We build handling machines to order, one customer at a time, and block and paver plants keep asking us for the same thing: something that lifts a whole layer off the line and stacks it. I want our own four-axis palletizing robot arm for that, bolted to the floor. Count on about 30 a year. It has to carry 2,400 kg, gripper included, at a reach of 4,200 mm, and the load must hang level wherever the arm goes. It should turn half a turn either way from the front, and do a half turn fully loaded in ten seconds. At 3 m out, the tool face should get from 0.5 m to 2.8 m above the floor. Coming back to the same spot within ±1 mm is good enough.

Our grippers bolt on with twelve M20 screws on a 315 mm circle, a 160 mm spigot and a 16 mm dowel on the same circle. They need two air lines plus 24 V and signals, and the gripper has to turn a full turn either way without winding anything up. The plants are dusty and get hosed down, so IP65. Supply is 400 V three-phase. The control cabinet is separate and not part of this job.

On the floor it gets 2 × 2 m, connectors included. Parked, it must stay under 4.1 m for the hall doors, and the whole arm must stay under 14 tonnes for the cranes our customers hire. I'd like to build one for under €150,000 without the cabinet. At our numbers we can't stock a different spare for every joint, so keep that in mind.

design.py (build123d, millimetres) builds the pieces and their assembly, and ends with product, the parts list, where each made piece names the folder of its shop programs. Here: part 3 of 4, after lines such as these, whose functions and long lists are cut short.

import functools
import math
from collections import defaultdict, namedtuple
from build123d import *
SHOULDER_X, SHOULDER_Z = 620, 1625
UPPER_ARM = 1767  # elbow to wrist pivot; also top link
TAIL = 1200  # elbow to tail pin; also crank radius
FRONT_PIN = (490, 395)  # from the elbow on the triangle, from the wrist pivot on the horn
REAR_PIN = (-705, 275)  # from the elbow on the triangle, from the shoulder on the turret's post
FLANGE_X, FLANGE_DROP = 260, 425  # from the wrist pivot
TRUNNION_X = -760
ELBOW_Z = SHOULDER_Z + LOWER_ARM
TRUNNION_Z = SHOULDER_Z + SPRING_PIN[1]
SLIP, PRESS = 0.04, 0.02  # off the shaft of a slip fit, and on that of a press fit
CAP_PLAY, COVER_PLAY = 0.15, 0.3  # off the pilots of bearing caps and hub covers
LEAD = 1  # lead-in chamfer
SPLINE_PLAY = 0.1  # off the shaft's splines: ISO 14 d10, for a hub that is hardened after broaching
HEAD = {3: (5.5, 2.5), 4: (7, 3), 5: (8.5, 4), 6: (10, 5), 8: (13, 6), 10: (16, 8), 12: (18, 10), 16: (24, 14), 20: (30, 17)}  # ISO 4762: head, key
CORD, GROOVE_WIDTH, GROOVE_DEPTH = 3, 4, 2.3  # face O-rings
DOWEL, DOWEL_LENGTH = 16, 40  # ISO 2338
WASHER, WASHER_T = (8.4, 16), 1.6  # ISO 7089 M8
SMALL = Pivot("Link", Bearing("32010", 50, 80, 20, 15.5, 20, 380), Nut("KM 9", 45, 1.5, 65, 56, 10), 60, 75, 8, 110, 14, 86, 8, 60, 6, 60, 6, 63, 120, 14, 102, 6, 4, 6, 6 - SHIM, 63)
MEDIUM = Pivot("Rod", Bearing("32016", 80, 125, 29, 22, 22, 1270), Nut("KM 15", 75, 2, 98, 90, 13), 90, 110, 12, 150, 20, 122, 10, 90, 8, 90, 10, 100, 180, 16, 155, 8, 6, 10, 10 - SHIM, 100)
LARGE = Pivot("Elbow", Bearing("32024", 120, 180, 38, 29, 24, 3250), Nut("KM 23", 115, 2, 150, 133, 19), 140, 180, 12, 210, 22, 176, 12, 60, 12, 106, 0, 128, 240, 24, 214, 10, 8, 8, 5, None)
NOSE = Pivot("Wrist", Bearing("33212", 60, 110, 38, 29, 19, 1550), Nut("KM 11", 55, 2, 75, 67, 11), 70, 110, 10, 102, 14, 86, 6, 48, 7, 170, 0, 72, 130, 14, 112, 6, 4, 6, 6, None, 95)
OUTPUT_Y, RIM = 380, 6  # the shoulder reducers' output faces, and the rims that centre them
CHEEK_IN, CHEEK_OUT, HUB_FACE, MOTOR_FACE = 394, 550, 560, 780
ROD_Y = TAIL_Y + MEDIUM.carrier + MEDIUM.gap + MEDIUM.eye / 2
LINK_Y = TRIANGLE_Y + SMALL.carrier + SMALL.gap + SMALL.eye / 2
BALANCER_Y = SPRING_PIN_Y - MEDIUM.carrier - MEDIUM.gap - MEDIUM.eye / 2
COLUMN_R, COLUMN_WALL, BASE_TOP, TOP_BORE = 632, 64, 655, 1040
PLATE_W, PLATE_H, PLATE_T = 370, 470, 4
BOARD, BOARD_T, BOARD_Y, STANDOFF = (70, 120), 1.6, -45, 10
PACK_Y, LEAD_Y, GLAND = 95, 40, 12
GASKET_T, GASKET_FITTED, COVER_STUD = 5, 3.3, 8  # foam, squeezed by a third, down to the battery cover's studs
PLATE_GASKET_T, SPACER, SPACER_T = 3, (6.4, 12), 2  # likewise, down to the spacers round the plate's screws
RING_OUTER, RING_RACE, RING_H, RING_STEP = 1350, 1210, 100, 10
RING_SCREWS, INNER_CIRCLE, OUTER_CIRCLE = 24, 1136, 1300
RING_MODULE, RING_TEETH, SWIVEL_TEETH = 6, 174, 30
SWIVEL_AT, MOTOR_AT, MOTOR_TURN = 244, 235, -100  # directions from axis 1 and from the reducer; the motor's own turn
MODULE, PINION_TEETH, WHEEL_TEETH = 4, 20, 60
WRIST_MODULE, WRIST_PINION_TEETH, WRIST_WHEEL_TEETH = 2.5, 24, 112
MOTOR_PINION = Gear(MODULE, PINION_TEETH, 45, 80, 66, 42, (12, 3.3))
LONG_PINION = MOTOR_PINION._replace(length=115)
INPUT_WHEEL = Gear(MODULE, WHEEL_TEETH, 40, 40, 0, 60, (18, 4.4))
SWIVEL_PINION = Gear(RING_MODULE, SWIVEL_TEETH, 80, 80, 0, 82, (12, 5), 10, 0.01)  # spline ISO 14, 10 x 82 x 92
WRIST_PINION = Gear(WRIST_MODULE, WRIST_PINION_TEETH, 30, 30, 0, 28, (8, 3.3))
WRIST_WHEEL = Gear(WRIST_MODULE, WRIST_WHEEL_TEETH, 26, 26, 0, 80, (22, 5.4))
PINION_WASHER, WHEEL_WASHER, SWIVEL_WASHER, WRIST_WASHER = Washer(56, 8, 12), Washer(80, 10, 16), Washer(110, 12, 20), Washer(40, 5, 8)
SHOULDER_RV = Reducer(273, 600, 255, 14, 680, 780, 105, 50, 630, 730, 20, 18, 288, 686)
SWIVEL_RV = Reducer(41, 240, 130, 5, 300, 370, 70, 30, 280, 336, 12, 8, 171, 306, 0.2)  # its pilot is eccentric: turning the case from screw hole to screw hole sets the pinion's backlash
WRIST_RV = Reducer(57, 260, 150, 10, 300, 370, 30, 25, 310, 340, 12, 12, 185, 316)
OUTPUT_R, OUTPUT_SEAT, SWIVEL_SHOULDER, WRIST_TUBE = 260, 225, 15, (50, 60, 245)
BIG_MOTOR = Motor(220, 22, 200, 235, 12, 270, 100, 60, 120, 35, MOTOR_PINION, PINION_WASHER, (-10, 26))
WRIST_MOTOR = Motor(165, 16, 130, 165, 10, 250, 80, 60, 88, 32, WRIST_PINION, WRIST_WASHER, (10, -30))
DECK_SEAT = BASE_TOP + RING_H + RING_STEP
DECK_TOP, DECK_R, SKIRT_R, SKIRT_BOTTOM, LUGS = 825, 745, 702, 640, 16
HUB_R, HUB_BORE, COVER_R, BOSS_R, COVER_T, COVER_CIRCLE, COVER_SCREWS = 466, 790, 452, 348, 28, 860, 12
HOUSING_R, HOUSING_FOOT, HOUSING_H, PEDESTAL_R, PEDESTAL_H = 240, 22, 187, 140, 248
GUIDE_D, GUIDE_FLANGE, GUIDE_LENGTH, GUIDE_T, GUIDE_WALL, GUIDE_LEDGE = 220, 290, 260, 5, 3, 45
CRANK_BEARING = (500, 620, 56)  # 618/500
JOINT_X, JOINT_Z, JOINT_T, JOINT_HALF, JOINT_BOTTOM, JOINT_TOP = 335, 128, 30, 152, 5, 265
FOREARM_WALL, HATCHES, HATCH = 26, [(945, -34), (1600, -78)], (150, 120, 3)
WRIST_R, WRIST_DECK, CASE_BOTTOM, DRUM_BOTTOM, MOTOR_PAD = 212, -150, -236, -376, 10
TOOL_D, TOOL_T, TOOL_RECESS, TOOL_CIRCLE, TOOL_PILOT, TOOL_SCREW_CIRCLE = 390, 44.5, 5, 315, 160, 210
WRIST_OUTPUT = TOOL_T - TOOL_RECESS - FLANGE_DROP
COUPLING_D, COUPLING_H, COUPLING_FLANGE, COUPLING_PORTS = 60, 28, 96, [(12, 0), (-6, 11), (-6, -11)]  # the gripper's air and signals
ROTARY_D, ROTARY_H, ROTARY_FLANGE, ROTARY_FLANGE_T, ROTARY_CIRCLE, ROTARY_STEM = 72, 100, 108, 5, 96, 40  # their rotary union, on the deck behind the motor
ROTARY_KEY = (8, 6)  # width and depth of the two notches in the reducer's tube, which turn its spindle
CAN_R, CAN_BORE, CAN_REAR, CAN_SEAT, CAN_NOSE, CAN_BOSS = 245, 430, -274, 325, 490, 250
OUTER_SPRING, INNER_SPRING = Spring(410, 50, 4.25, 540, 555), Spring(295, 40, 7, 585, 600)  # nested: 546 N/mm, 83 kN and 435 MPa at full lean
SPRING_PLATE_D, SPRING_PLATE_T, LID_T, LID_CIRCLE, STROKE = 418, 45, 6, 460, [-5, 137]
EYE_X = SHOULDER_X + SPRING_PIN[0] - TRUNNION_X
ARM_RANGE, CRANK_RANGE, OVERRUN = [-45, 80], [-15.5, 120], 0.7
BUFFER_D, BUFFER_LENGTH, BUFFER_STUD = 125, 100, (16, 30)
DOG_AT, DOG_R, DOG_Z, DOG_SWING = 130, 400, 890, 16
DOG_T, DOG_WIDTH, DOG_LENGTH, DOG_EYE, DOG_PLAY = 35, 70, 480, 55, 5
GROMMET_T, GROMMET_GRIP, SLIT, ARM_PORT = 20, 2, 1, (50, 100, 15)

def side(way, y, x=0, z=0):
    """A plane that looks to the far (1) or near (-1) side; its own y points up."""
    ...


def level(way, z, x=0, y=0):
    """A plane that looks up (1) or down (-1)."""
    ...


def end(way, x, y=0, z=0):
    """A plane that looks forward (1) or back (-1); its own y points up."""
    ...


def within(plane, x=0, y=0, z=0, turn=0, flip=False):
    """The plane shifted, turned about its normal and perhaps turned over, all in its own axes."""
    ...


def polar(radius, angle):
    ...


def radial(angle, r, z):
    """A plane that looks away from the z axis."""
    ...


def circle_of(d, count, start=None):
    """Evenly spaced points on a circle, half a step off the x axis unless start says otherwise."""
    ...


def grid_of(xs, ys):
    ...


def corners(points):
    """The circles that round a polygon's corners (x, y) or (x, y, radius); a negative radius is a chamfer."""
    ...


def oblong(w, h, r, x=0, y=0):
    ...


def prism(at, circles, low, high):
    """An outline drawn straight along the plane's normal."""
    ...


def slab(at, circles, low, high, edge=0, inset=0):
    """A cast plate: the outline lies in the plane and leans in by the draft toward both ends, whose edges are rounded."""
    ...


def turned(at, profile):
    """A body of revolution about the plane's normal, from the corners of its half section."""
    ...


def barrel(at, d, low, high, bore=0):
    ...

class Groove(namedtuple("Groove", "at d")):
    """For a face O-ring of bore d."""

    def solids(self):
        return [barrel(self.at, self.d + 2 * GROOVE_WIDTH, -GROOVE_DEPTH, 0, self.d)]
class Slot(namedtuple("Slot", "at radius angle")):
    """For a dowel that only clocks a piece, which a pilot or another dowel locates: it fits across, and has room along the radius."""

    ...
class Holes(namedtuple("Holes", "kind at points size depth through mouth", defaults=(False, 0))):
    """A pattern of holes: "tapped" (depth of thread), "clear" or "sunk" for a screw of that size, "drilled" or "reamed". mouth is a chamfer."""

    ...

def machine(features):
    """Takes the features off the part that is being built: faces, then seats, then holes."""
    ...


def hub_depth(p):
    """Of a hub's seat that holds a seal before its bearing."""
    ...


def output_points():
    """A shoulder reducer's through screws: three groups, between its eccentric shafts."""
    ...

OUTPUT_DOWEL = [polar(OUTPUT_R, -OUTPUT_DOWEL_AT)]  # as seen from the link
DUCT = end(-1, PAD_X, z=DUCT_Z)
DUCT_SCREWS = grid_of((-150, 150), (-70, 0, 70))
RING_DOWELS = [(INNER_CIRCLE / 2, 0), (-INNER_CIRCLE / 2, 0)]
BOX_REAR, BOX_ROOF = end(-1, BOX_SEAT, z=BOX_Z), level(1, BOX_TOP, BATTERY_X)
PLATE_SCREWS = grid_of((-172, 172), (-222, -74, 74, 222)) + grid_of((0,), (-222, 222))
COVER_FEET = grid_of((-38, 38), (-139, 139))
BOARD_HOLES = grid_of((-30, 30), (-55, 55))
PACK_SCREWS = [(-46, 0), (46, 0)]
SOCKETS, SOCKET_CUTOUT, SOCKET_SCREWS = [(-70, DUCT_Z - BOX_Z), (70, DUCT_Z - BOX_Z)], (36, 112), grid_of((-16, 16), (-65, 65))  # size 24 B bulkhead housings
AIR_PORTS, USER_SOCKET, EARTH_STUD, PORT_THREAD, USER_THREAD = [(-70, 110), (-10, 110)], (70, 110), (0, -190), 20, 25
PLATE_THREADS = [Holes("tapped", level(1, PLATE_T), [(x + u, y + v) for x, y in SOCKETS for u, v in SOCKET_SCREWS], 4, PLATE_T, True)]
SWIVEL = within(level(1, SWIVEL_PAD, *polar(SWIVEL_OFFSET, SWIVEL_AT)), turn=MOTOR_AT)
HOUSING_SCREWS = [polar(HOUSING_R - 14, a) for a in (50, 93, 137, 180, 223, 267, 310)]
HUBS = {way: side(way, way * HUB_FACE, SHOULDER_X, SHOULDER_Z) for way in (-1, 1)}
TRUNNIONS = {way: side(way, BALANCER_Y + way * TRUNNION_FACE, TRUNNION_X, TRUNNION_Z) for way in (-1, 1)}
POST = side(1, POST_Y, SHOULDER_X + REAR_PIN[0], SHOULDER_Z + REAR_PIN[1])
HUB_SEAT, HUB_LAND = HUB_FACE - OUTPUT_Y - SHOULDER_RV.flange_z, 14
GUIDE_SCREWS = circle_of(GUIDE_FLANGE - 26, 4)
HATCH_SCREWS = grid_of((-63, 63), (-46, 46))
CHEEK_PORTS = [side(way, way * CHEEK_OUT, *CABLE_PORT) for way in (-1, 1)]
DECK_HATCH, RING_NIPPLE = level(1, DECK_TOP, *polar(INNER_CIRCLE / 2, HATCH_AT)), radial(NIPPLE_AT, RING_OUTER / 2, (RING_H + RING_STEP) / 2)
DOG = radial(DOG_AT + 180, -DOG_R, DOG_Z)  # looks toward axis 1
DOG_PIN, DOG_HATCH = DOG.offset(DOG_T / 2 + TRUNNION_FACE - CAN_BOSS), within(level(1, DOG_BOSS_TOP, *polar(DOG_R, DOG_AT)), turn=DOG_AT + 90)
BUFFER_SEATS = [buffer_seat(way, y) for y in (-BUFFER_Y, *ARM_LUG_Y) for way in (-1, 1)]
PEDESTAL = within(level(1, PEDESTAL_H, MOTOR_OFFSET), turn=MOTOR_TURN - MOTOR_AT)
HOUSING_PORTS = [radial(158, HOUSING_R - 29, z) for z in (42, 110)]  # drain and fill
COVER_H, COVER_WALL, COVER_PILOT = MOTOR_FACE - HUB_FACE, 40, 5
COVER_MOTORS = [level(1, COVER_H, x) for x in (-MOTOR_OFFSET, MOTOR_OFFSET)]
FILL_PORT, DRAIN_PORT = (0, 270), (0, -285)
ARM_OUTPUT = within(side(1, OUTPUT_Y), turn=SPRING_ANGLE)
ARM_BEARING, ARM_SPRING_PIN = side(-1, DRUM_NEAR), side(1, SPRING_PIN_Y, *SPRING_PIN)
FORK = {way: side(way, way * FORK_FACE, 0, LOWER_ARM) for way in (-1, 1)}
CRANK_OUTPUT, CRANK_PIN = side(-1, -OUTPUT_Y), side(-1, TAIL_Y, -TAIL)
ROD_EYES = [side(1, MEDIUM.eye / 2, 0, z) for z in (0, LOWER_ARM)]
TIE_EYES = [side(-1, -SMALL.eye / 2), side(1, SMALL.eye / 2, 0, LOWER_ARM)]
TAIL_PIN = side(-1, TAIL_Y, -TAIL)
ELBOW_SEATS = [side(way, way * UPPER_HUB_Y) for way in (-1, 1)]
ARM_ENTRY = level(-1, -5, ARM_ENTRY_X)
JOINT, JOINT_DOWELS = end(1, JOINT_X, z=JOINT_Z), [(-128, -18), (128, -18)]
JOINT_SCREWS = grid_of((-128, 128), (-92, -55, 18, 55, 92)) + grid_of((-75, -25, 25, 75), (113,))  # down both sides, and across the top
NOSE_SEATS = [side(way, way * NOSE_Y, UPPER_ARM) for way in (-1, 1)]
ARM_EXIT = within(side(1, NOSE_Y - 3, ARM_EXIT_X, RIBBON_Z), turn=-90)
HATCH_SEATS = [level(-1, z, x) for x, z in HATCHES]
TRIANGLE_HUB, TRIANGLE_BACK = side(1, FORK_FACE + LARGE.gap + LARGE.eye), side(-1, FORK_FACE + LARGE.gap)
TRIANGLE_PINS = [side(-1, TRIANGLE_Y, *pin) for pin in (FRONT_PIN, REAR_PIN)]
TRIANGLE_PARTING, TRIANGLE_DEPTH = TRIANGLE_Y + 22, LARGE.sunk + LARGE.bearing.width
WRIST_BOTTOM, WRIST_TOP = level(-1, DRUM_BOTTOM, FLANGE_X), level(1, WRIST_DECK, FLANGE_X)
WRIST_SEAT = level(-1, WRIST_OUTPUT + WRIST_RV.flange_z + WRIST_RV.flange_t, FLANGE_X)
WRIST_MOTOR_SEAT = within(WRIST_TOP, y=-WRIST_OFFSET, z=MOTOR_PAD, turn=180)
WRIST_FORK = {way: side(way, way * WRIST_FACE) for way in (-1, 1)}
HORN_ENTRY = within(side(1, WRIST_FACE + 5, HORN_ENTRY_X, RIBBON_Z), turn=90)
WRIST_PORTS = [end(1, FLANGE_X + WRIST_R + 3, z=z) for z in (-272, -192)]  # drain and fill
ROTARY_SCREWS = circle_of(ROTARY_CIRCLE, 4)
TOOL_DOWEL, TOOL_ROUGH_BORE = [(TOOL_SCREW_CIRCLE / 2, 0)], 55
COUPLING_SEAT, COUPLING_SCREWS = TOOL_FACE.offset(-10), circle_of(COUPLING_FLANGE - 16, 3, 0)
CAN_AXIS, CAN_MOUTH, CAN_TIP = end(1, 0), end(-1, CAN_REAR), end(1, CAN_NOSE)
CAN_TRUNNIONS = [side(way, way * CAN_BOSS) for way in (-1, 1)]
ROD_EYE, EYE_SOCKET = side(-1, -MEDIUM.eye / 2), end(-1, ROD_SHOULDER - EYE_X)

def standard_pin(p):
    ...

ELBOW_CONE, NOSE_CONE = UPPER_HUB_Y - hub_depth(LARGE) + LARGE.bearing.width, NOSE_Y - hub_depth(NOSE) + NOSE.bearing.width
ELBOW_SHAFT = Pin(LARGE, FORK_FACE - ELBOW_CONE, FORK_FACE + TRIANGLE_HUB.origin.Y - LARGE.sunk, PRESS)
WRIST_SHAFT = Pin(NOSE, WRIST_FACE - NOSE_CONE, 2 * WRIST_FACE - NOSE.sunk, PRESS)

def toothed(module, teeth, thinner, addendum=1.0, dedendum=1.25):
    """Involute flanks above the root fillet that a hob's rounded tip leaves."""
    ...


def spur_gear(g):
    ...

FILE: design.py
def make_swivel_pinion():
    return spur_gear(SWIVEL_PINION)


def make_wrist_pinion():
    return spur_gear(WRIST_PINION)


def make_wrist_wheel():
    return spur_gear(WRIST_WHEEL)


# ======== Bought units, to their mounting sizes ========

def shaft_keys(g, low, high, play=SLIP):
    """The square-ended key that comes fitted in a drive's shaft, or its splines."""
    return [prism(radial(360 * k / g.ways, 0, (low + high) / 2), oblong(g.key[0] - play, high - low, 0), g.bore / 2 - 4, g.bore / 2 + g.key[1] - 0.3) for k in range(g.ways)]


def slewing_rollers(play):
    r, z = RING_RACE / 2, (RING_H + RING_STEP) / 2
    return turned(Plane.XY, [(r - 22 - play, z), (r, z - 22 - play), (r + 22 + play, z), (r, z + 22 + play)])


GEARED_RING_HOLES = [Holes("clear", level(1, RING_H), circle_of(INNER_CIRCLE, RING_SCREWS), 20, RING_H), Holes("reamed", level(-1, 0), RING_DOWELS[:1], DOWEL, DOWEL_LENGTH / 2 + 1),
                     Slot(level(-1, 0), INNER_CIRCLE / 2, 180)]  # each ring is ordered with a dowel hole and, opposite, a slot


def make_geared_ring():
    with BuildPart() as ring:
        add(barrel(Plane.XY, RING_RACE - 2, 0, RING_H))
        add(slewing_rollers(0.1), mode=Mode.SUBTRACT)
        add([barrel(level(1, RING_H, *p), 33, -22, 0) for p in circle_of(INNER_CIRCLE, RING_SCREWS)], mode=Mode.SUBTRACT)
        machine(GEARED_RING_HOLES)
        extrude(Rot(0, 0, SWIVEL_AT) * toothed(RING_MODULE, RING_TEETH, -SWIVEL_PINION.backlash * RING_MODULE, 1.25, 0.8), amount=RING_H, dir=(0, 0, 1), mode=Mode.SUBTRACT)
    return ring.part


def make_outer_ring():
    top = level(1, RING_H + RING_STEP)
    with BuildPart() as ring:
        add([barrel(top, RING_OUTER, -RING_H, 0, RING_RACE + 2), slewing_rollers(0)])
        machine([Holes("clear", top, circle_of(OUTER_CIRCLE, RING_SCREWS), 20, RING_H), Holes("reamed", top, [(OUTER_CIRCLE / 2, 0)], DOWEL, DOWEL_LENGTH / 2 + 1),
                 Slot(top, OUTER_CIRCLE / 2, 180), Holes("tapped", RING_NIPPLE, [(0, 0)], 6, 8)])
    return ring.part


def reducer_works(rv, play):
    """The outline of the carrier in its case: two main bearings, and two cycloidal discs between them."""
    r, unit = rv.output / 2 + play, (rv.length - rv.front) / 12
    at = lambda k: rv.front + k * unit
    rib = lambda low, high, out: [(r, at(low) - play), (r + out, at(low) - play), (r + out, at(high) + play), (r, at(high) + play)]
    out = (min(rv.rear, rv.body) - rv.output) / 4
    return [*rib(1, 2.8, out), *rib(3.6, 5.2, 0.7 * out), *rib(5.6, 7.2, 0.7 * out), *rib(8, 9.8, out)]


def reducer_case(rv):
    r, top, seat = rv.output / 2 + 0.3, rv.length - 10, rv.flange_z + rv.flange_t
    with BuildPart() as case:
        add(turned(Plane.XY, [(0, top), ((rv.rear - SLIP) / 2, top, -2), ((rv.rear - SLIP) / 2, seat), ((rv.flange - SLIP) / 2, seat, -1), ((rv.flange - SLIP) / 2, rv.flange_z, -1), (0, rv.flange_z)]))
        add(turned(level(1, 0, y=rv.eccentric), [(0, rv.flange_z), ((rv.body - SLIP) / 2, rv.flange_z), ((rv.body - SLIP) / 2, rv.front, -2), (0, rv.front)]))
        add(turned(Plane.XY, [(0, rv.front), (r, rv.front), *reducer_works(rv, 0.3), (r, top), (0, top)]), mode=Mode.SUBTRACT)
        machine([Holes("clear", level(1, seat), circle_of(rv.circle, rv.screws), rv.screw, rv.flange_t), *[Groove(level(-1, rv.flange_z), rv.o_ring)] * (rv != WRIST_RV)])
    return case.part


def input_bearing(rv, d, play):
    r, top = d / 2 + play, rv.length - 8 + play
    return [(r, top), (r + 12, top), (r + 12, top - 18 - 2 * play), (r, top - 18 - 2 * play)]


def reducer_carrier(rv, shaft, floor):
    r, bore = (rv.output - SLIP) / 2, shaft / 2 + 0.1
    return turned(Plane.XY, [(0, 0), (r, 0, -1), (r, rv.front), *reducer_works(rv, -SLIP / 2), (r, rv.length, -2), (bore, rv.length), *input_bearing(rv, shaft, 0.1), (bore, floor - 0.2), (0, floor - 0.2)])


def input_shaft(rv, d, floor):
    return turned(Plane.XY, [(0, rv.wheel_z), (d / 2, rv.wheel_z), *input_bearing(rv, d, 0), (d / 2, floor), (0, floor)])


def reducer_input(rv):
    g, tip = INPUT_WHEEL, rv.wheel_z + INPUT_WHEEL.length - 1
    with BuildPart() as shaft:
        add([input_shaft(rv, g.bore + 12, rv.length / 3), barrel(Plane.XY, g.bore - SLIP, rv.wheel_z, tip), *shaft_keys(g, rv.wheel_z + 2, tip - 2)])
        machine([Holes("tapped", level(1, tip), [(0, 0)], WHEEL_WASHER.screw, 36)])
    return shaft.part


def make_shoulder_output():
    rv = SHOULDER_RV
    with BuildPart() as carrier:
        add(reducer_carrier(rv, INPUT_WHEEL.bore + 12, rv.length / 3))
        add([barrel(level(1, rv.length, *p), 33, OUTPUT_SEAT - rv.length, 0) for p in output_points()], mode=Mode.SUBTRACT)
        add([barrel(level(1, rv.length, *p), 196, -30, 0, 180) for p in circle_of(300, 3, 0)], mode=Mode.SUBTRACT)  # round the three planet gears
        machine([Holes("clear", level(1, OUTPUT_SEAT), output_points(), 20, OUTPUT_SEAT), Holes("reamed", level(-1, 0), OUTPUT_DOWEL, DOWEL, DOWEL_LENGTH / 2 + 1)])
    return carrier.part


SWIVEL_TIP = 1 - SWIVEL_SHOULDER - SWIVEL_PINION.length


def make_swivel_output():
    g = SWIVEL_PINION
    with BuildPart() as carrier:
        add([reducer_carrier(SWIVEL_RV, INPUT_WHEEL.bore + 12, SWIVEL_RV.length / 3), barrel(Plane.XY, g.bore + 30, -SWIVEL_SHOULDER, 0), barrel(Plane.XY, g.bore - SLIP, SWIVEL_TIP, 0), *shaft_keys(g, SWIVEL_TIP + 4, -SWIVEL_SHOULDER - 4, SPLINE_PLAY)])
        machine([Holes("tapped", level(-1, SWIVEL_TIP), [(0, 0)], SWIVEL_WASHER.screw, 44)])
    return carrier.part


def make_wrist_output():
    bore, outer, top = WRIST_TUBE
    with BuildPart() as carrier:
        add([reducer_carrier(WRIST_RV, 100, 100), barrel(Plane.XY, outer, 90, top)])
        add([barrel(Plane.XY, bore, 0, top), prism(level(1, top), oblong(2 * outer, ROTARY_KEY[0], 0), -ROTARY_KEY[1], 0)], mode=Mode.SUBTRACT)
        machine([Holes("tapped", level(-1, 0), circle_of(TOOL_SCREW_CIRCLE, 12), 16, 36), Holes("reamed", level(-1, 0), TOOL_DOWEL, DOWEL, DOWEL_LENGTH / 2 + 1)])
    return carrier.part


CIRCLIP_Z = WRIST_RV.wheel_z + WRIST_WHEEL.length
CIRCLIP_GROOVE, CIRCLIP_T, CIRCLIP_WIDTH, CIRCLIP_LUG, CIRCLIP_GAP = 76.5, 2.5, 7.4, 8.6, 9.3  # DIN 471 for 80


def make_wrist_input():
    g, z = WRIST_WHEEL, WRIST_RV.wheel_z
    with BuildPart() as shaft:
        add([input_shaft(WRIST_RV, 100, 100), barrel(Plane.XY, g.bore - SLIP, z, CIRCLIP_Z + 7), *shaft_keys(g, z + 1, CIRCLIP_Z - 1)])
        add([barrel(Plane.XY, WRIST_TUBE[1] + 1, 0, 300), barrel(level(1, CIRCLIP_Z), 100, 0, CIRCLIP_T + 0.15, CIRCLIP_GROOVE)], mode=Mode.SUBTRACT)
    return shaft.part

def make_circlip():
    r, lug, hanging = CIRCLIP_GROOVE / 2, CIRCLIP_GAP / 2 + 3, (Align.CENTER, Align.MAX)
    with BuildPart() as clip:
        with BuildSketch():
            with Locations((0, 0.2 * CIRCLIP_WIDTH)):
                Circle(r + 0.8 * CIRCLIP_WIDTH)
            with Locations((-lug, -0.6 * r), (lug, -0.6 * r)):
                Rectangle(6, r, align=hanging)
            Circle(r + CIRCLIP_LUG, mode=Mode.INTERSECT)
            Circle(r, mode=Mode.SUBTRACT)
            Rectangle(CIRCLIP_GAP, 2 * r, align=hanging, mode=Mode.SUBTRACT)
            with Locations((-lug, -r - 5), (lug, -r - 5)):
                Circle(1.5, mode=Mode.SUBTRACT)
        extrude(amount=CIRCLIP_T)
    return clip.part


def motor_section(m, less=0):
    """The frame's square, with its corners relieved for the four screws."""
    h, notch = m.side / 2 - less, m.circle / math.sqrt(8) - HEAD[m.screw][0] / 2 - 4
    quarter = [(h, notch, 6), (notch, notch, 10), (notch, h, 6)]
    return corners([(x, y, r) for k in range(4) for u, v, r in quarter for x, y in [((u, v), (-v, u), (-u, -v), (v, -u))[k]]])


def motor_plugs(m):
    """The mouths of the power and the signal connector, which look toward the flange."""
    return (m.plugs[0], -m.side / 2 - 0.13 * m.side, m.frame - 10), (m.plugs[1], -m.side / 2 - 16, m.frame + m.brake - 25)


def angled_plug(spot, d, root, long):
    x, y, z = spot
    return [barrel(level(1, z, x, y), d, 0, long + d / 2), barrel(side(-1, -root, x, z + long), 0.9 * d, 0, -y - root)]


def motor_frame(m):
    shaft = m.pinion.bore + 8.2
    with BuildPart() as frame:
        add([prism(Plane.XY, oblong(m.side, m.side, 12), 0, m.flange_t), prism(Plane.XY, motor_section(m, 1), m.flange_t, m.frame), barrel(Plane.XY, m.pilot - SLIP, -4, 0)])
        add([barrel(Plane.XY, shaft, -4, m.frame), barrel(Plane.XY, 0.55 * m.side, 40, m.frame - 30), barrel(Plane.XY, 0.8 * m.side, 25, 55), barrel(Plane.XY, 0.8 * m.side, m.frame - 50, m.frame - 20)], mode=Mode.SUBTRACT)
        machine([Holes("clear", level(1, m.flange_t), circle_of(m.circle, 4), m.screw, m.flange_t)])
    return frame.part


def motor_brake(m):
    with BuildPart() as brake:
        add([prism(Plane.XY, motor_section(m, 3), m.frame, m.frame + m.brake), *angled_plug(motor_plugs(m)[0], 0.18 * m.side, m.side / 2 - 6, 45)])
        add([barrel(Plane.XY, m.pinion.bore + 8.2, m.frame, m.frame + m.brake), barrel(Plane.XY, 0.62 * m.side, m.frame + 15, m.frame + 28)], mode=Mode.SUBTRACT)
    return brake.part


def motor_encoder(m):
    z = m.frame + m.brake
    with BuildPart() as encoder:
        add([turned(level(1, z), [(0, 0), (m.encoder_d / 2, 0), (m.encoder_d / 2, m.encoder, 10), (0, m.encoder)]), *angled_plug(motor_plugs(m)[1], 22, m.encoder_d / 4, 50)])
        add(barrel(level(1, z), m.encoder_d - 16, 0, m.encoder - 14), mode=Mode.SUBTRACT)
    return encoder.part


def motor_tip(m):
    return 2 - m.shoulder - m.pinion.length


def motor_rotor(m):
    g, z = m.pinion, m.frame + m.brake
    with BuildPart() as rotor:
        add([barrel(Plane.XY, g.bore + 8, -m.shoulder, z + 20), barrel(Plane.XY, g.bore - SLIP, motor_tip(m), 0), *shaft_keys(g, motor_tip(m) + 3, -m.shoulder - 3),
             barrel(Plane.XY, 0.55 * m.side - 2, 58, m.frame - 53), barrel(Plane.XY, 0.6 * m.side, m.frame + 16, m.frame + 27), barrel(Plane.XY, m.encoder_d - 26, z + 20, z + 23)])  # magnets, brake disc, code disc
        machine([Holes("tapped", level(-1, motor_tip(m)), [(0, 0)], m.washer.screw, 3 * m.washer.screw)])
    return rotor.part


CONE_ANGLE = 13


def raceway(b, z):
    return b.outer / 2 - 0.21 * (b.outer - b.bore) + z * math.tan(math.radians(CONE_ANGLE))


def bearing_cup(b):
    """Its back lies on z = 0."""
    with BuildPart() as cup:
        add(turned(Plane.XY, [(raceway(b, 0), 0), (b.outer / 2, 0, -0.6), (b.outer / 2, b.cup), (raceway(b, b.cup), b.cup)]))
    return cup.part


def bearing_cone(b):
    d, w = 0.22 * (b.outer - b.bore), b.width
    track = lambda z: raceway(b, z) - d + 0.2
    with BuildPart() as cone:
        add(turned(Plane.XY, [(b.bore / 2, 0), (track(0) + 0.3 * d, 0), (track(0) + 0.3 * d, 0.07 * w), (track(0.07 * w), 0.07 * w), (track(0.86 * w), 0.86 * w), (track(w) + 0.4 * d, 0.86 * w), (track(w) + 0.4 * d, w), (b.bore / 2, w)]))
        with Locations(*[Rot(0, 0, 360 * k / b.rollers) * Pos(raceway(b, 0.45 * w) - 0.514 * d - 0.1, 0, 0.45 * w) * Rot(0, CONE_ANGLE, 0) for k in range(b.rollers)]):
            Cylinder(d / 2, 0.62 * w)
    return cone.part


def crank_bearing_ring(outer):
    bore, d, w = CRANK_BEARING
    r, ball = (bore + d) / 4, 17
    with BuildPart() as ring:
        add(barrel(Plane.XY, d, 0, w, 2 * r + 20) if outer else barrel(Plane.XY, 2 * r - 20, 0, w, bore))
        add(turned(level(1, w / 2), [(r + u, v) for u, v in circle_of(2 * ball + 0.2 * outer, 12)]), mode=Mode.SUBTRACT if outer else Mode.ADD)  # the row of balls
        if not outer:
            add([barrel(Plane.XY, 2 * r + 19, z, z + 2, 2 * r - 22) for z in (2, w - 4)])  # seals
    return ring.part


def shaft_seal(d, outer, w):
    r, out = d / 2, outer / 2
    with BuildPart() as seal:
        add(turned(Plane.XY, [(r + 0.22 * w, 0), (out, 0, -0.5), (out, w, -0.5), (out - 1.8, w), (out - 1.8, 0.28 * w), (r + 0.36 * w, 0.28 * w), (r + 0.36 * w, 0.92 * w), (r + 0.2 * w, 0.92 * w), (r, 0.72 * w), (r + 0.2 * w, 0.28 * w)]))
    return seal.part


def lock_nut(n):
    with BuildPart() as nut:
        add(turned(Plane.XY, [(n.thread / 2, 0), (n.face / 2, 0), (n.outer / 2, 0.25 * n.height), (n.outer / 2, n.height), (n.thread / 2, n.height)]))
        with PolarLocations(n.outer / 2, 4):
            Box(0.08 * n.outer, 0.1 * n.outer, 3 * n.height, mode=Mode.SUBTRACT)
    return nut.part


def bush(bore, outer, length):
    with BuildPart() as part:
        add(barrel(Plane.XY, outer, -length, 0, bore))
    return part.part


def make_buffer():
    r, (stud, long) = BUFFER_D / 2, BUFFER_STUD
    with BuildPart() as buffer:
        add(turned(Plane.XY, [(0, -long), (stud / 2, -long, -1), (stud / 2, 0), (r, 0), (r, BUFFER_LENGTH, 8), (0, BUFFER_LENGTH)]))
    return buffer.part


def o_ring(d):
    with BuildPart() as ring:
        Torus((d + CORD) / 2, CORD / 2)
    return ring.part


def cap_screw(d, length):
    head, key = HEAD[d]
    with BuildPart() as screw:
        add(turned(Plane.XY, [(0, -length), (0.44 * d, -length), (d / 2, 0.06 * d - length), (d / 2, 0), (head / 2, 0), (head / 2, 0.9 * d), (head / 2 - 0.1 * d, d), (0, d)]))
        with BuildSketch(level(1, d)):
            RegularPolygon(key / 2, 6, major_radius=False)
        extrude(amount=-0.55 * d, mode=Mode.SUBTRACT)
    return screw.part


def make_dowel():
    with BuildPart() as dowel:
        add(barrel(Plane.XY, DOWEL, 0, DOWEL_LENGTH))
        chamfer(dowel.edges().filter_by(GeomType.CIRCLE), DOWEL / 10)
    return dowel.part


def fitting(thread, deep, flats, high, nose, long, bore=0):
    """A threaded part with a hexagon: nipple, gland, union, round socket or standoff."""
    with BuildPart() as part:
        with BuildSketch():
            RegularPolygon(flats / 2, 6, major_radius=False)
        extrude(amount=high)
        add(barrel(Plane.XY, thread, -deep, 0))
        if nose:
            add(turned(Plane.XY, [(0, high), (nose / 2, high), (nose / 2, long, nose / 5), (0, long)]))
        if bore:
            add(barrel(Plane.XY, bore, -deep if nose else 2, max(long, high)), mode=Mode.SUBTRACT)
    return part.part


def taper_plug(thread, long, key):
    with BuildPart() as plug:
        add(barrel(Plane.XY, thread, -long, 0))
        with BuildSketch():
            RegularPolygon(key / 2, 6, major_radius=False)
        extrude(amount=-long / 2, mode=Mode.SUBTRACT)
    return plug.part


def hexagon_nut(thread, flats, high):
    with BuildPart() as nut:
        with BuildSketch():
            RegularPolygon(flats / 2, 6, major_radius=False)
            Circle(thread / 2, mode=Mode.SUBTRACT)
        extrude(amount=high)
    return nut.part


def flat_ring(bore, outer, thick):
    with BuildPart() as ring:
        add(barrel(Plane.XY, outer, 0, thick, bore))
    return ring.part


RING_TERMINAL_HOLE = 8.4  # hole in the ring
RING_TERMINAL_B = 15  # ring's outer diameter
RING_TERMINAL_T = 1  # ring thickness
RING_TERMINAL_F = 13.7  # from the stud's axis to the sleeve
RING_TERMINAL_H = 13.5  # sleeve length
RING_TERMINAL_BARREL = 5.6  # barrel's outer diameter; its bore is BARREL - 2 T
RING_TERMINAL_BARRELL = 6.2  # barrel length
RING_TERMINAL_SLEEVE = 6.7  # sleeve diameter before crimping


def make_ring_terminal_terminal():
    with BuildPart() as terminal:
        with BuildSketch():
            Circle(RING_TERMINAL_B / 2)
            with Locations((RING_TERMINAL_F / 2 - 0.1, 0)):
                Rectangle(RING_TERMINAL_F - 0.2, 0.85 * RING_TERMINAL_BARREL)  # the neck, which runs into the barrel
            Circle(RING_TERMINAL_HOLE / 2, mode=Mode.SUBTRACT)
        extrude(amount=RING_TERMINAL_T)
        with BuildSketch(Plane.YZ.offset(RING_TERMINAL_F - 0.8)):
            with Locations((0, RING_TERMINAL_BARREL / 2)):
                Circle(RING_TERMINAL_BARREL / 2)
                Circle(RING_TERMINAL_BARREL / 2 - RING_TERMINAL_T, mode=Mode.SUBTRACT)
        extrude(amount=RING_TERMINAL_BARRELL)
    return terminal.part


def make_ring_terminal_sleeve():
    with BuildPart() as sleeve:
        with BuildSketch(Plane.YZ.offset(RING_TERMINAL_F)):
            with Locations((0, RING_TERMINAL_BARREL / 2)):
                Circle(RING_TERMINAL_SLEEVE / 2)
                Circle(RING_TERMINAL_BARREL / 2 + 0.03, mode=Mode.SUBTRACT)
        extrude(amount=RING_TERMINAL_H)
        fillet(sleeve.edges().filter_by(GeomType.CIRCLE).group_by(Axis.X)[-1].sort_by(SortBy.RADIUS)[-1], 0.2)
    return sleeve.part


LUG_MOUTH = end(1, RING_TERMINAL_F - 0.8 + RING_TERMINAL_BARRELL, z=RING_TERMINAL_BARREL / 2)


def make_socket():
    with BuildPart() as socket:
        add([prism(Plane.XY, oblong(44, 140, 4), 0, 4), prism(Plane.XY, oblong(44, 118, 6), 4, 27), prism(Plane.XY, oblong(34, 110, 3), -26, 0)])
        add(prism(Plane.XY, oblong(36, 110, 3), 12, 27), mode=Mode.SUBTRACT)
        machine([Holes("clear", level(1, 4), SOCKET_SCREWS, 4, 4), Holes("drilled", level(1, 12), grid_of((-9, 9), range(-42, 43, 12)), 3, 8)])
    return socket.part


def make_tool_coupling():
    r = (COUPLING_D - COVER_PLAY) / 2
    with BuildPart() as coupling:
        add(turned(Plane.XY, [(0, -4), (COUPLING_FLANGE / 2, -4), (COUPLING_FLANGE / 2, 0), (r, 0), (r, COUPLING_H, -1), (0, COUPLING_H)]))
        machine([Holes("drilled", level(-1, -4), [(x, -y) for x, y in COUPLING_PORTS], 12, 14), Holes("clear", level(-1, -4), COUPLING_SCREWS, 5, 4)])
    return coupling.part


TUBE_END = WRIST_OUTPUT + WRIST_TUBE[2] - WRIST_DECK  # above the deck


def rotary_works(play):
    """The spindle, with the drum that carries its seals and slip rings."""
    r, drum, low, high = (WRIST_TUBE[0] - COVER_PLAY) / 2 + play, ROTARY_D / 2 - 6 + play, TUBE_END + 12 - play, ROTARY_H - 16 + play
    return turned(Plane.XY, [(0, -ROTARY_STEM), (r, -ROTARY_STEM, -LEAD), (r, low), (drum, low), (drum, high), (0, high)])


def make_rotary_body():
    r, recess = ROTARY_D / 2, WRIST_TUBE[1] / 2 + 2
    with BuildPart() as union:
        add(turned(Plane.XY, [(0, TUBE_END + 2), (recess, TUBE_END + 2), (recess, 0), (ROTARY_FLANGE / 2, 0), (ROTARY_FLANGE / 2, ROTARY_FLANGE_T), (r, ROTARY_FLANGE_T), (r, ROTARY_H, -2), (0, ROTARY_H)]))
        add(rotary_works(0.1), mode=Mode.SUBTRACT)
        machine([Holes("clear", level(1, ROTARY_FLANGE_T), ROTARY_SCREWS, 5, ROTARY_FLANGE_T)])
    return union.part


def make_rotary_spindle():
    with BuildPart() as spindle:
        add([rotary_works(0), prism(level(1, TUBE_END), oblong(WRIST_TUBE[1], ROTARY_KEY[0] - SLIP, 0), 1 - ROTARY_KEY[1], 0)])
    return spindle.part


def make_battery_pack():
    with BuildPart() as pack:
        add([prism(Plane.XY, oblong(104, 20, 4), 0, 3), slab(Plane.XY, oblong(76, 40, 8), 0, 66, 4)])
        machine([Holes("clear", level(1, 3), PACK_SCREWS, 4, 3)])
    return pack.part


# ======== Putting it together ========

places, bodies, joins = defaultdict(list), defaultdict(list), []
UP, DOWN, FRONT, BACK, FAR, NEAR = (0, 0, 1), (0, 0, -1), (1, 0, 0), (-1, 0, 0), (0, 1, 0), (0, -1, 0)
SCREW_LENGTHS = {3: [6], 4: [10, 16], 5: [12], 6: [12, 16], 8: [20, 25], 10: [25, 30], 12: [30, 40, 50, 65], 16: [40, 55], 20: [45, 80, 90, 110, 130, 260]}  # those kept at the bench

SHOULDER, ELBOW = level(1, SHOULDER_Z, SHOULDER_X), level(1, ELBOW_Z, SHOULDER_X)
WRIST = within(ELBOW, UPPER_ARM)
DRIVE_ROD, TIE_ROD = within(SHOULDER, -TAIL, ROD_Y), within(SHOULDER, REAR_PIN[0], LINK_Y, REAR_PIN[1])
TOP_LINK = within(ELBOW, FRONT_PIN[0], LINK_Y, FRONT_PIN[1])
BALANCER = level(1, TRUNNION_Z, TRUNNION_X, BALANCER_Y)
TOOL = within(WRIST, FLANGE_X, z=-FLANGE_DROP)


def on(frame, plane):
    """A plane of a piece, where that piece stands in the robot."""
    return Plane(frame.location * plane.location)


def copy_of(piece, link, at):
    places[piece].append(at.location)
    bodies[link].append(name := f"{piece}-{len(places[piece])}")
    return name


class Bench:
    """What is put together in one place, step by step."""

    def __init__(self, name=None):
        self.name, self.steps = name, []

    def put(self, names, way=None, travel=0):
        self.steps.append({"put": names, **({"from": [round(v, 4) for v in way], "travel": travel} if self.steps else {})})
        return names

    def fit(self, piece, link, at, travel=60, way=None, pressed=None):
        """One copy, which comes in along its plane's normal unless way says otherwise."""
        name = self.put([copy_of(piece, link, at)], way or at.z_dir, travel)[0]
        if pressed:
            joins.append([name, pressed, "press"])
        return name

    def several(self, piece, link, at, points, travel=60, pressed=None):
        names = self.put([copy_of(piece, link, within(at, *p)) for p in points], at.z_dir, travel)
        joins.extend([name, pressed, "press"] for name in names if pressed)
        return names

    def screws(self, link, at, points, size, grip, painted=False):
        """Socket screws, class 12.9, whose heads bear on the plane and pass so much before their thread takes; some are painted over with their link."""
        length = next(n for n in SCREW_LENGTHS[size] if n >= grip + 1.3 * size)
        return self.several(f"{'Painted screw' if painted else 'Screw'} M{size}x{length}", link, at, points, length + 5)

    def turn_off(self, *moves):
        """The last step's way in is not straight."""
        self.steps[-1] = {"put": self.steps[-1]["put"], "path": [list(move) for move in moves]}

    def dowels(self, link, at, points, pressed):
        self.several("Dowel", link, at.offset(-DOWEL_LENGTH / 2), points, DOWEL_LENGTH, pressed)

    def o_ring(self, link, at, d, grooved=True):
        """Into the face's groove, or onto a flat face for the groove of the next piece."""
        self.fit(f"O ring {d}", link, at.offset((CORD / 2 - GROOVE_DEPTH) * (1 if grooved else -1)), 10 if grooved else 200)

    def grommet(self, piece, link, at, wall):
        self.fit(piece, link, at.offset(-GROMMET_T), 80, pressed=wall)

    def bring(self, bench, way, travel):
        self.steps.append({"group": bench.name, "steps": bench.steps})
        self.steps.append({"put": ["@" + bench.name], "from": [round(v, 4) for v in way], "travel": travel})


def lock(part, thread):
    joins.append([part, thread, "glue"])


def taper_bearing(bench, p, at, way, housing, outer_link, inner_link):
    cup, cone = copy_of(f"{p.name} bearing cup", outer_link, at), copy_of(f"{p.name} bearing cone", inner_link, at)
    bench.put([cup, cone], way, p.eye + 10)
    joins.append([cup, housing, "press"])
    return cone


def pack_eye(bench, p, at, housing, eye_link, pin_link):
    """Seal, two bearings face to face, and the shim that sets them, into a link's eye."""
    bench.fit(f"{p.name} seal", eye_link, at.offset(p.lip - p.eye), p.eye + 10, pressed=housing)
    for seat in (at.offset(p.lip + p.seal_width - p.eye), within(at, z=-p.sunk, flip=True)):
        taper_bearing(bench, p, seat, at.z_dir, housing, eye_link, pin_link)
    bench.fit(f"{p.name} shim", eye_link, at.offset(-p.sunk), 20)


def pack_hub(bench, p, at, housing, hub_link, shaft_link):
    """A bearing and a seal into one side of a hub, whose bearings stand back to back and are set by the shaft's nut. Gives the cone."""
    cone = taper_bearing(bench, p, at.offset(-hub_depth(p)), at.z_dir, housing, hub_link, shaft_link)
    bench.fit(f"{p.name} seal", hub_link, within(at, z=-1, flip=True), 20, at.z_dir, housing)
    return cone


def drive_pin(bench, piece, pin, at, link):
    p, name = pin.pivot, bench.fit(piece, link, at, pin.nut_z + 30)
    bench.screws(link, at.offset(p.flange_t - p.pin_screw - 1), circle_of(p.pin_circle, p.screws), p.pin_screw, p.flange_t - p.pin_screw - 1, painted=link != "crank")
    return name


def close_eye(bench, p, at, eye_link, pin_link, pin):
    """The cap goes on with flange sealant."""
    lock(bench.fit(f"{p.name} nut", pin_link, at.offset(-p.sunk), 30), pin)
    bench.fit(f"{p.name} cap", eye_link, at, 30)
    bench.screws(eye_link, at.offset(p.cap_t - p.cap_screw - 1), circle_of(p.cap_circle, p.screws), p.cap_screw, p.cap_t - p.cap_screw - 1, painted=p != SMALL)


def pin_up(bench, p, pin_at, eye_at, eye_link, pin_link, piece=None):
    pin = drive_pin(bench, piece or f"{p.name} pin", standard_pin(p), pin_at, pin_link)
    close_eye(bench, p, eye_at, eye_link, pin_link, pin)


def retain(bench, piece, w, link, at, gap, shaft):
    """An end washer and its screw, which reaches over a gap into the shaft."""
    bench.fit(piece, link, at, 20)
    lock(*bench.screws(link, at.offset(w.t), [(0, 0)], w.screw, w.t + gap + 4), shaft)


def mount_motor(bench, m, name, at, link, rotor, gear, piece, washer, spin):
    """A servo motor takes its pinion on the bench, turned by half a tooth from spin, and is then screwed on. Gives frame, rotor and pinion."""
    motor, shaft = Bench(rotor), within(Plane(at.origin, spin, at.z_dir), turn=180 / gear.teeth)
    parts = motor.put([copy_of(f"{name} frame", link, at), copy_of(f"{name} rotor", rotor, shaft), copy_of(f"{name} brake", link, at), copy_of(f"{name} encoder", link, at)])
    pinion = motor.fit(piece, rotor, shaft.offset(-m.shoulder - gear.length), gear.length + 10, -at.z_dir)
    retain(motor, washer, m.washer, rotor, within(shaft, z=-m.shoulder - gear.length, flip=True), gear.length - m.pinion.length + 2, parts[1])
    bench.o_ring(link, at, m.pilot + 6)
    bench.bring(motor, at.z_dir, m.shoulder + gear.length + 40)
    bench.screws(link, at.offset(m.flange_t), circle_of(m.circle, 4), m.screw, m.flange_t)
    return parts[0], parts[1], pinion


def mount_reducer(bench, name, at, output_at, case_link, output_link, input_link):
    return bench.put([copy_of(f"{name} reducer case", case_link, at), copy_of(f"{name} reducer output", output_link, output_at), copy_of(f"{name} reducer input", input_link, at)])


def mount_wheel(bench, rv, at, link, shaft):
    wheel = bench.fit("Input wheel", link, at.offset(rv.wheel_z))
    retain(bench, "Wheel washer", WHEEL_WASHER, link, at.offset(rv.wheel_z + INPUT_WHEEL.length), 1, shaft)
    return wheel


robot, joints, couples, motors = Bench(), [], [], {}


def hinge(name, parent, child, at, axis=FAR, **more):
    joints.append({"name": name, "type": "hinge", "on": parent, "moves": child, "at": list(getattr(at, "origin", at)), "axis": list(axis), **more})


def gear_train(name, parent, drive, axis, rv, reducer, wheel, at, ratio):
    """The hinges and couples from a joint back through its reducer and wheel to its motors."""
    hinge(f"{name} wheel", parent, f"{name} wheel", at, axis)
    couples.append({"follows": f"{name} wheel", "drive": drive, "ratio": rv.ratio, "between": [reducer[2], reducer[1]], "unit": True})
    for rotor, (seat, (_, _, pinion)) in motors.items():
        if rotor.startswith(name):
            hinge(rotor, parent, rotor, seat, axis)
            couples.append({"follows": rotor, "drive": f"{name} wheel", "ratio": -ratio, "between": [pinion, wheel]})


# Base and axis 1
robot.fit("Base", "base", Plane.XY)
RING = level(1, BASE_TOP)
robot.dowels("base", RING, RING_DOWELS, "Base-1")
robot.put([copy_of("Geared ring", "base", RING), copy_of("Outer ring", "turret", RING)], UP, 60)
robot.screws("base", RING.offset(RING_H - 22), circle_of(INNER_CIRCLE, RING_SCREWS), 20, RING_H - 22)
deck = Bench("turret")
deck.fit("Turret", "turret", Plane.XY)
deck.dowels("turret", level(-1, DECK_SEAT), circle_of(OUTER_CIRCLE, 2, 0), "Turret-1")
robot.bring(deck, UP, 200)
for quarter in range(4):  # from below, each brought in under the skirt
    robot.screws("turret", within(level(-1, DECK_SEAT - RING_H), turn=-90 * quarter), circle_of(OUTER_CIRCLE, RING_SCREWS, 180 / RING_SCREWS - 45)[:RING_SCREWS // 4], 20, RING_H)
    robot.turn_off((0, 0, -170), (*(round(v) for v in polar(600, 90 * quarter + 5)), 0))
robot.fit("Grease nipple", "turret", on(RING, RING_NIPPLE))
robot.fit("Deck plug", "turret", DECK_HATCH, 20)
GUIDE = level(1, DECK_TOP + 10)
robot.fit("Cable guide", "turret", GUIDE, 300)
robot.several("Washer M8", "turret", GUIDE.offset(GUIDE_T), GUIDE_SCREWS, 10)
robot.screws("turret", GUIDE.offset(GUIDE_T + WASHER_T), GUIDE_SCREWS, 8, GUIDE_T + WASHER_T)
robot.fit("Riser grommet", "turret", within(GUIDE, z=GROMMET_T - GUIDE_LEDGE, turn=-90, flip=True), 80, UP, "Cable guide-1")
for at in CHEEK_PORTS:
    robot.grommet("Cheek grommet", "turret", at.offset(-2), "Turret-1")
for deep in (50, 10):  # cable gel, poured in between the two, seals the connector box from the base
    robot.grommet("Duct grommet", "base", DUCT.offset(-deep), "Base-1")
hinge("axis 1", "base", "turret", RING, UP, range=[-180, 180])

# End stops; the dog's pin and hatch go on with flange sealant
robot.fit("Stop dog", "stop dog", DOG.offset(-DOG_T / 2), DOG_LENGTH + 100, UP)
robot.fit("Trunnion pin", "turret", DOG_PIN, 110)
robot.screws("turret", DOG_PIN.offset(SMALL.flange_t - 9), circle_of(SMALL.pin_circle, SMALL.screws), SMALL.pin_screw, SMALL.flange_t - 9, painted=True)
robot.fit("Hatch", "turret", DOG_HATCH)
robot.screws("turret", DOG_HATCH.offset(HATCH[2]), HATCH_SCREWS, 6, HATCH[2], painted=True)
hinge("stop dog", "turret", "stop dog", DOG, DOG.z_dir, range=[-DOG_SWING, DOG_SWING])
for at in BUFFER_SEATS:
    lock(robot.fit("Buffer", "turret", at, 40), "Turret-1")

# Connector box, with flange sealant on the base, and battery board
robot.fit("Connector box", "base", Plane.XY, 300, BACK)
robot.screws("base", DUCT.offset(14), DUCT_SCREWS, 10, 14)
robot.fit("Plate gasket", "base", BOX_REAR)
robot.several("Spacer", "base", BOX_REAR, PLATE_SCREWS)
panel, PANEL = Bench("connector panel"), BOX_REAR.offset(SPACER_T + PLATE_T)
PANEL_BACK = within(PANEL, z=-PLATE_T, turn=180, flip=True)
EARTH_LUG = within(PANEL_BACK, *EARTH_STUD, WASHER_T, 90)
panel.fit("Connector plate", "base", PANEL.offset(-PLATE_T))
panel.several("Socket", "base", PANEL, SOCKETS)
panel.screws("base", PANEL.offset(4), PLATE_THREADS[0].points, 4, 4)
panel.several("Air union", "base", PANEL, AIR_PORTS)
panel.several("Union nut", "base", PANEL_BACK, [(-u, v) for u, v in AIR_PORTS])
panel.several("User socket", "base", PANEL, [USER_SOCKET])
panel.several("Socket nut", "base", PANEL_BACK, [(-USER_SOCKET[0], USER_SOCKET[1])])
panel.several("Washer M8", "base", PANEL, [EARTH_STUD])
panel.screws("base", PANEL.offset(WASHER_T), [EARTH_STUD], 8, PLATE_T + 2 * WASHER_T + RING_TERMINAL_T)
panel.several("Washer M8", "base", PANEL_BACK, [EARTH_STUD])
panel.put([copy_of(piece, "base", EARTH_LUG) for piece in ("Earth lug", "Lug sleeve")], EARTH_LUG.z_dir, 60)
panel.fit("Earth nut", "base", EARTH_LUG.offset(RING_TERMINAL_T))
robot.bring(panel, BACK, 80)
robot.screws("base", PANEL, PLATE_SCREWS, 6, PLATE_T + SPACER_T)
BOARD_SEAT = within(BOX_ROOF, y=BOARD_Y, z=STANDOFF)
robot.several("Standoff", "base", BOARD_SEAT.offset(-STANDOFF), BOARD_HOLES)
robot.fit("Battery board", "base", BOARD_SEAT)
robot.screws("base", BOARD_SEAT.offset(BOARD_T), BOARD_HOLES, 3, BOARD_T)
robot.fit("Battery pack", "base", within(BOX_ROOF, y=PACK_Y))
robot.screws("base", within(BOX_ROOF, y=PACK_Y, z=3), PACK_SCREWS, 4, 3)
robot.fit("Gland", "base", within(BOX_ROOF, y=LEAD_Y))
robot.fit("Battery gasket", "base", BOX_ROOF, 100)
robot.fit("Battery cover", "base", BOX_ROOF.offset(GASKET_FITTED), 100)
robot.screws("base", BOX_ROOF.offset(GASKET_FITTED + 5), COVER_FEET, 4, GASKET_FITTED + 5)

# Swivel drive; retaining compound fills the splines' play. The reducer goes in at the screw hole that leaves 0.05 to 0.12 of backlash at the ring's tightest place
swivel, SWIVEL_IN = Bench("swivel drive"), SWIVEL.offset(-SWIVEL_RV.flange_z)
SWIVEL_OUT = within(SWIVEL_IN, turn=SWIVEL_AT - MOTOR_AT)
reducer = mount_reducer(swivel, "Swivel", SWIVEL_IN, SWIVEL_OUT, "turret", "swivel pinion", "axis 1 wheel")
swivel.fit("Swivel pinion", "swivel pinion", SWIVEL_OUT.offset(SWIVEL_TIP - 1), 100, DOWN)
retain(swivel, "Swivel washer", SWIVEL_WASHER, "swivel pinion", within(SWIVEL_OUT, z=SWIVEL_TIP - 1, flip=True), 1, reducer[1])
robot.o_ring("turret", SWIVEL, SWIVEL_RV.o_ring, grooved=False)
robot.bring(swivel, UP, 220)
robot.screws("turret", SWIVEL.offset(SWIVEL_RV.flange_t), circle_of(SWIVEL_RV.circle, SWIVEL_RV.screws), 12, SWIVEL_RV.flange_t)
wheel = mount_wheel(robot, SWIVEL_RV, SWIVEL_IN, "axis 1 wheel", reducer[2])
robot.o_ring("turret", SWIVEL, 390, grooved=False)
robot.fit("Swivel housing", "turret", SWIVEL, 200)
robot.screws("turret", SWIVEL.offset(HOUSING_FOOT), HOUSING_SCREWS, 12, HOUSING_FOOT, painted=True)
for at in HOUSING_PORTS:
    robot.fit("Grease plug", "turret", on(SWIVEL, at.offset(-3)), 20)
seat = on(SWIVEL, PEDESTAL)
motors["axis 1 rotor"] = seat, mount_motor(robot, BIG_MOTOR, "Servo motor", seat, "turret", "axis 1 rotor", LONG_PINION, "Long pinion", "Pinion washer", SWIVEL.x_dir)
hinge("swivel pinion", "turret", "swivel pinion", SWIVEL_IN, UP)
couples.append({"follows": "swivel pinion", "drive": "axis 1", "ratio": -RING_TEETH / SWIVEL_TEETH, "between": ["Swivel pinion-1", "Geared ring-1"]})
gear_train("axis 1", "turret", "swivel pinion", UP, SWIVEL_RV, reducer, wheel, SWIVEL_IN, WHEEL_TEETH / PINION_TEETH)

# The balancer's can goes on its trunnions while it is still empty
can = Bench("balancer can")
can.fit("Balancer can", "balancer", BALANCER)
can.fit("Guide bush", "balancer", on(BALANCER, CAN_TIP), pressed="Balancer can-1")
for at in CAN_TRUNNIONS:
    can.fit("Trunnion bush", "balancer", on(BALANCER, at), pressed="Balancer can-1")
robot.bring(can, UP, 400)
for at in TRUNNIONS.values():
    robot.fit("Trunnion pin", "turret", at, 110)
    robot.screws("turret", at.offset(SMALL.flange_t - 9), circle_of(SMALL.pin_circle, SMALL.screws), SMALL.pin_screw, SMALL.flange_t - 9, painted=True)

# Lower arm and crank, joined over their bearing, with the drive rod and the balancer's eye
rod, crank, eye, arms = Bench("drive rod"), Bench("crank"), Bench("balancer eye"), Bench("lower arm")
rod.fit("Drive rod", "drive rod", DRIVE_ROD)
for at, link in zip(ROD_EYES, ("crank", "upper arm")):
    pack_eye(rod, MEDIUM, on(DRIVE_ROD, at), "Drive rod-1", "drive rod", link)
crank.fit("Crank", "crank", SHOULDER)
crank.bring(rod, FAR, 60)
pin_up(crank, MEDIUM, on(SHOULDER, CRANK_PIN), on(DRIVE_ROD, ROD_EYES[0]), "drive rod", "crank", "Crank pin")
EYE = within(BALANCER, EYE_X)
eye.fit("Rod eye", "balancer rod", EYE)
pack_eye(eye, MEDIUM, on(EYE, ROD_EYE), "Rod eye-1", "balancer rod", "lower arm")
arms.fit("Lower arm", "lower arm", SHOULDER)
arms.bring(eye, BACK, 320)
pin_up(arms, MEDIUM, on(SHOULDER, ARM_SPRING_PIN), on(EYE, ROD_EYE), "balancer rod", "lower arm")
seat = on(SHOULDER, ARM_BEARING.offset(-CRANK_BEARING[2]))
arms.put([copy_of("Crank bearing outer ring", "lower arm", seat), copy_of("Crank bearing inner ring", "crank", seat)], NEAR, 70)
joins.extend([["Crank bearing outer ring-1", "Lower arm-1", "press"], ["Crank bearing inner ring-1", "Crank-1", "press"]])
arms.bring(crank, NEAR, 200)
robot.bring(arms, UP, 900)
# The controller keeps axis 3 less axis 2 between -71 and +65 degrees, short of where the arms meet; "after" names one pose that frees each whole range
# The ends of all ranges are the controller's; the stops of axes 1 to 3 stand just beyond them
hinge("axis 2", "turret", "lower arm", SHOULDER, range=ARM_RANGE, after={"axis 3": 10})
hinge("axis 3", "turret", "crank", SHOULDER, range=CRANK_RANGE, after={"axis 2": 55})

# Axes 2 and 3: the far reducer turns the lower arm, the near one the crank; two motors share each. Flange sealant closes the output's face round its screws
for name, link, hub, output in (("axis 2", "lower arm", HUBS[1], ARM_OUTPUT), ("axis 3", "crank", HUBS[-1], CRANK_OUTPUT)):
    rv, at, output, unit = SHOULDER_RV, hub.offset(OUTPUT_Y - HUB_FACE), on(SHOULDER, output), Bench(f"{name} reducer")
    reducer = mount_reducer(unit, "Shoulder", at, output, "turret", link, f"{name} wheel")
    unit.dowels(link, within(output, flip=True), OUTPUT_DOWEL, reducer[1])
    robot.o_ring("turret", hub.offset(-HUB_SEAT), rv.o_ring, grooved=False)
    robot.bring(unit, hub.z_dir, 220)
    robot.screws("turret", at.offset(rv.flange_z + rv.flange_t), circle_of(rv.circle, rv.screws), rv.screw, rv.flange_t)
    robot.screws(link, output.offset(OUTPUT_SEAT), output_points(), 20, OUTPUT_SEAT)
    wheel = mount_wheel(robot, rv, at, f"{name} wheel", reducer[2])
    robot.o_ring("turret", hub, 810, grooved=False)
    robot.fit("Hub cover", "turret", hub, 200)
    robot.screws("turret", hub.offset(COVER_T), circle_of(COVER_CIRCLE, COVER_SCREWS), 16, COVER_T, painted=True)
    robot.several("Grease nipple", "turret", hub.offset(COVER_H), [FILL_PORT])
    robot.several("Grease plug", "turret", hub.offset(COVER_H), [DRAIN_PORT])
    for letter, seat in zip("AB", (on(hub, seat) for seat in COVER_MOTORS)):
        rotor = f"{name} rotor {letter}"
        motors[rotor] = seat, mount_motor(robot, BIG_MOTOR, "Servo motor", seat, "turret", rotor, MOTOR_PINION, "Motor pinion", "Pinion washer", hub.x_dir)
    gear_train(name, "turret", name, FAR, rv, reducer, wheel, at, WHEEL_TEETH / PINION_TEETH)

# Balancer: the rod screws into its eye; the plate's thread takes before the springs touch it, and preloads them
SPRING_FOOT = on(BALANCER, end(1, CAN_SEAT - OUTER_SPRING.fitted))
lock(robot.fit("Balancer rod", "balancer rod", SPRING_FOOT, 1020, BACK), "Rod eye-1")
robot.fit("Outer spring", "balancer", SPRING_FOOT, 620, BACK)
robot.fit("Inner spring", "balancer", SPRING_FOOT, 660, BACK)
lock(robot.fit("Spring plate", "balancer rod", within(SPRING_FOOT, flip=True), 80), "Balancer rod-1")
robot.fit("Balancer lid", "balancer", on(BALANCER, CAN_MOUTH))
robot.screws("balancer", on(BALANCER, CAN_MOUTH.offset(LID_T)), circle_of(LID_CIRCLE, 8), 8, LID_T)
hinge("trunnion", "turret", "balancer", BALANCER)
joints.append({"name": "stroke", "type": "slide", "on": "balancer", "moves": "balancer rod", "at": list(on(BALANCER, CAN_TIP).origin), "axis": FRONT, "range": STROKE})

# Elbow
upper, triangle = Bench("upper arm"), Bench("triangle")
upper.fit("Upper arm", "upper arm", ELBOW)
upper.dowels("upper arm", on(ELBOW, JOINT), JOINT_DOWELS, "Upper arm-1")
upper.fit("Forearm", "upper arm", ELBOW, 60, FRONT)
upper.screws("upper arm", on(ELBOW, JOINT.offset(JOINT_T)), JOINT_SCREWS, 16, JOINT_T, painted=True)
for at in (on(ELBOW, at) for at in HATCH_SEATS):
    upper.fit("Hatch", "upper arm", at)
    upper.screws("upper arm", at.offset(HATCH[2]), HATCH_SCREWS, 6, HATCH[2], painted=True)
upper.grommet("Arm grommet", "upper arm", on(ELBOW, within(ARM_ENTRY, turn=180)), "Upper arm-1")
upper.grommet("Arm grommet", "upper arm", on(ELBOW, ARM_EXIT), "Forearm-1")
elbow_cones = [pack_hub(upper, LARGE, on(ELBOW, at), "Upper arm-1", "upper arm", "lower arm") for at in ELBOW_SEATS]
nose_cones = [pack_hub(upper, NOSE, on(ELBOW, at), "Forearm-1", "upper arm", "wrist") for at in NOSE_SEATS]
robot.bring(upper, UP, 400)
drive_pin(robot, "Elbow shaft", ELBOW_SHAFT, on(SHOULDER, FORK[-1]), "lower arm")

robot.fit("Elbow sleeve", "lower arm", on(ELBOW, side(1, ELBOW_CONE)), 240)
triangle.fit("Triangle", "triangle", ELBOW)
elbow_cones.append(pack_hub(triangle, LARGE, on(ELBOW, TRIANGLE_BACK), "Triangle-1", "triangle", "lower arm"))
elbow_cones.append(taper_bearing(triangle, LARGE, on(ELBOW, TRIANGLE_HUB.offset(-TRIANGLE_DEPTH)), FAR, "Triangle-1", "triangle", "lower arm"))
joins.extend([cone, "Elbow shaft-1", "press"] for cone in elbow_cones)
robot.bring(triangle, FAR, 140)
close_eye(robot, LARGE, on(ELBOW, TRIANGLE_HUB), "triangle", "lower arm", "Elbow shaft-1")
pin_up(robot, MEDIUM, on(ELBOW, TAIL_PIN), on(DRIVE_ROD, ROD_EYES[1]), "drive rod", "upper arm")
hinge("elbow", "lower arm", "upper arm", ELBOW)
hinge("crank pin", "crank", "drive rod", DRIVE_ROD)
hinge("triangle", "lower arm", "triangle", on(ELBOW, TRIANGLE_HUB))

# Wrist and axis 4
wrist, unit, WRIST_IN = Bench("wrist"), Bench("wrist reducer"), TOOL.offset(TOOL_T - TOOL_RECESS)
wrist.fit("Wrist housing", "wrist", WRIST)
wrist.fit("Tube seal", "wrist", within(on(WRIST, WRIST_TOP), z=-1, flip=True), 20, UP, "Wrist housing-1")
wrist.grommet("Arm grommet", "wrist", on(WRIST, HORN_ENTRY), "Wrist housing-1")
for at in WRIST_PORTS:
    wrist.fit("Grease plug", "wrist", on(WRIST, at.offset(-4)), 20)
wrist.o_ring("wrist", on(WRIST, WRIST_SEAT), WRIST_RV.o_ring)
reducer = mount_reducer(unit, "Wrist", WRIST_IN, WRIST_IN, "wrist", "flange", "axis 4 wheel")
wheel = unit.fit("Wrist wheel", "axis 4 wheel", WRIST_IN.offset(WRIST_RV.wheel_z), 80)
joins.append([unit.fit("Circlip", "axis 4 wheel", WRIST_IN.offset(CIRCLIP_Z)), reducer[2], "snap"])
wrist.bring(unit, DOWN, 260)
wrist.screws("wrist", on(WRIST, WRIST_SEAT.offset(WRIST_RV.flange_t)), circle_of(WRIST_RV.circle, WRIST_RV.screws), 12, WRIST_RV.flange_t)
wrist.dowels("flange", within(WRIST_IN, flip=True), TOOL_DOWEL, reducer[1])
wrist.fit("Tool flange", "flange", TOOL, 60, DOWN)
wrist.screws("flange", within(TOOL, z=17, flip=True), circle_of(TOOL_SCREW_CIRCLE, 12), 16, TOOL_T - TOOL_RECESS - 17)
wrist.fit("Tool coupling", "flange", TOOL.offset(10), 60, DOWN)
wrist.screws("flange", on(TOOL, COUPLING_SEAT.offset(4)), COUPLING_SCREWS, 5, 4)
ROTARY = on(WRIST, WRIST_TOP)  # it goes on with flange sealant, and closes the tube
wrist.put([copy_of("Rotary union body", "wrist", ROTARY), copy_of("Rotary union spindle", "flange", ROTARY)], UP, 60)
wrist.screws("wrist", ROTARY.offset(ROTARY_FLANGE_T), ROTARY_SCREWS, 5, ROTARY_FLANGE_T)
seat = on(WRIST, WRIST_MOTOR_SEAT)
motors["axis 4 rotor"] = seat, mount_motor(wrist, WRIST_MOTOR, "Wrist motor", seat, "wrist", "axis 4 rotor", WRIST_PINION, "Wrist pinion", "Wrist washer", FRONT)
robot.bring(wrist, FRONT, 200)
drive_pin(robot, "Wrist shaft", WRIST_SHAFT, on(WRIST, WRIST_FORK[-1]), "wrist")
joins.extend([cone, "Wrist shaft-1", "press"] for cone in nose_cones)
robot.fit("Wrist sleeve", "wrist", on(WRIST, side(1, NOSE_CONE)), 90)
close_eye(robot, NOSE, on(WRIST, WRIST_FORK[1]), "wrist", "wrist", "Wrist shaft-1")
hinge("wrist pivot", "upper arm", "wrist", WRIST)
hinge("axis 4", "wrist", "flange", TOOL, UP, range=[-360, 360])
gear_train("axis 4", "wrist", "axis 4", UP, WRIST_RV, reducer, wheel, WRIST_IN, WRIST_WHEEL_TEETH / WRIST_PINION_TEETH)

# The two levelling rods
tie, link = Bench("tie rod"), Bench("top link")
tie.fit("Tie rod", "tie rod", TIE_ROD)
for at, carrier in zip(TIE_EYES, ("turret", "triangle")):
    pack_eye(tie, SMALL, on(TIE_ROD, at), "Tie rod-1", "tie rod", carrier)
robot.bring(tie, BACK, 160)
pin_up(robot, SMALL, POST, on(TIE_ROD, TIE_EYES[0]), "tie rod", "turret")
pin_up(robot, SMALL, on(ELBOW, TRIANGLE_PINS[1]), on(TIE_ROD, TIE_EYES[1]), "tie rod", "triangle")
LINK_ENDS = [TOP_LINK, Plane(within(TOP_LINK, UPPER_ARM).origin, BACK, DOWN)]
link.fit("Link tube", "top link", TOP_LINK)
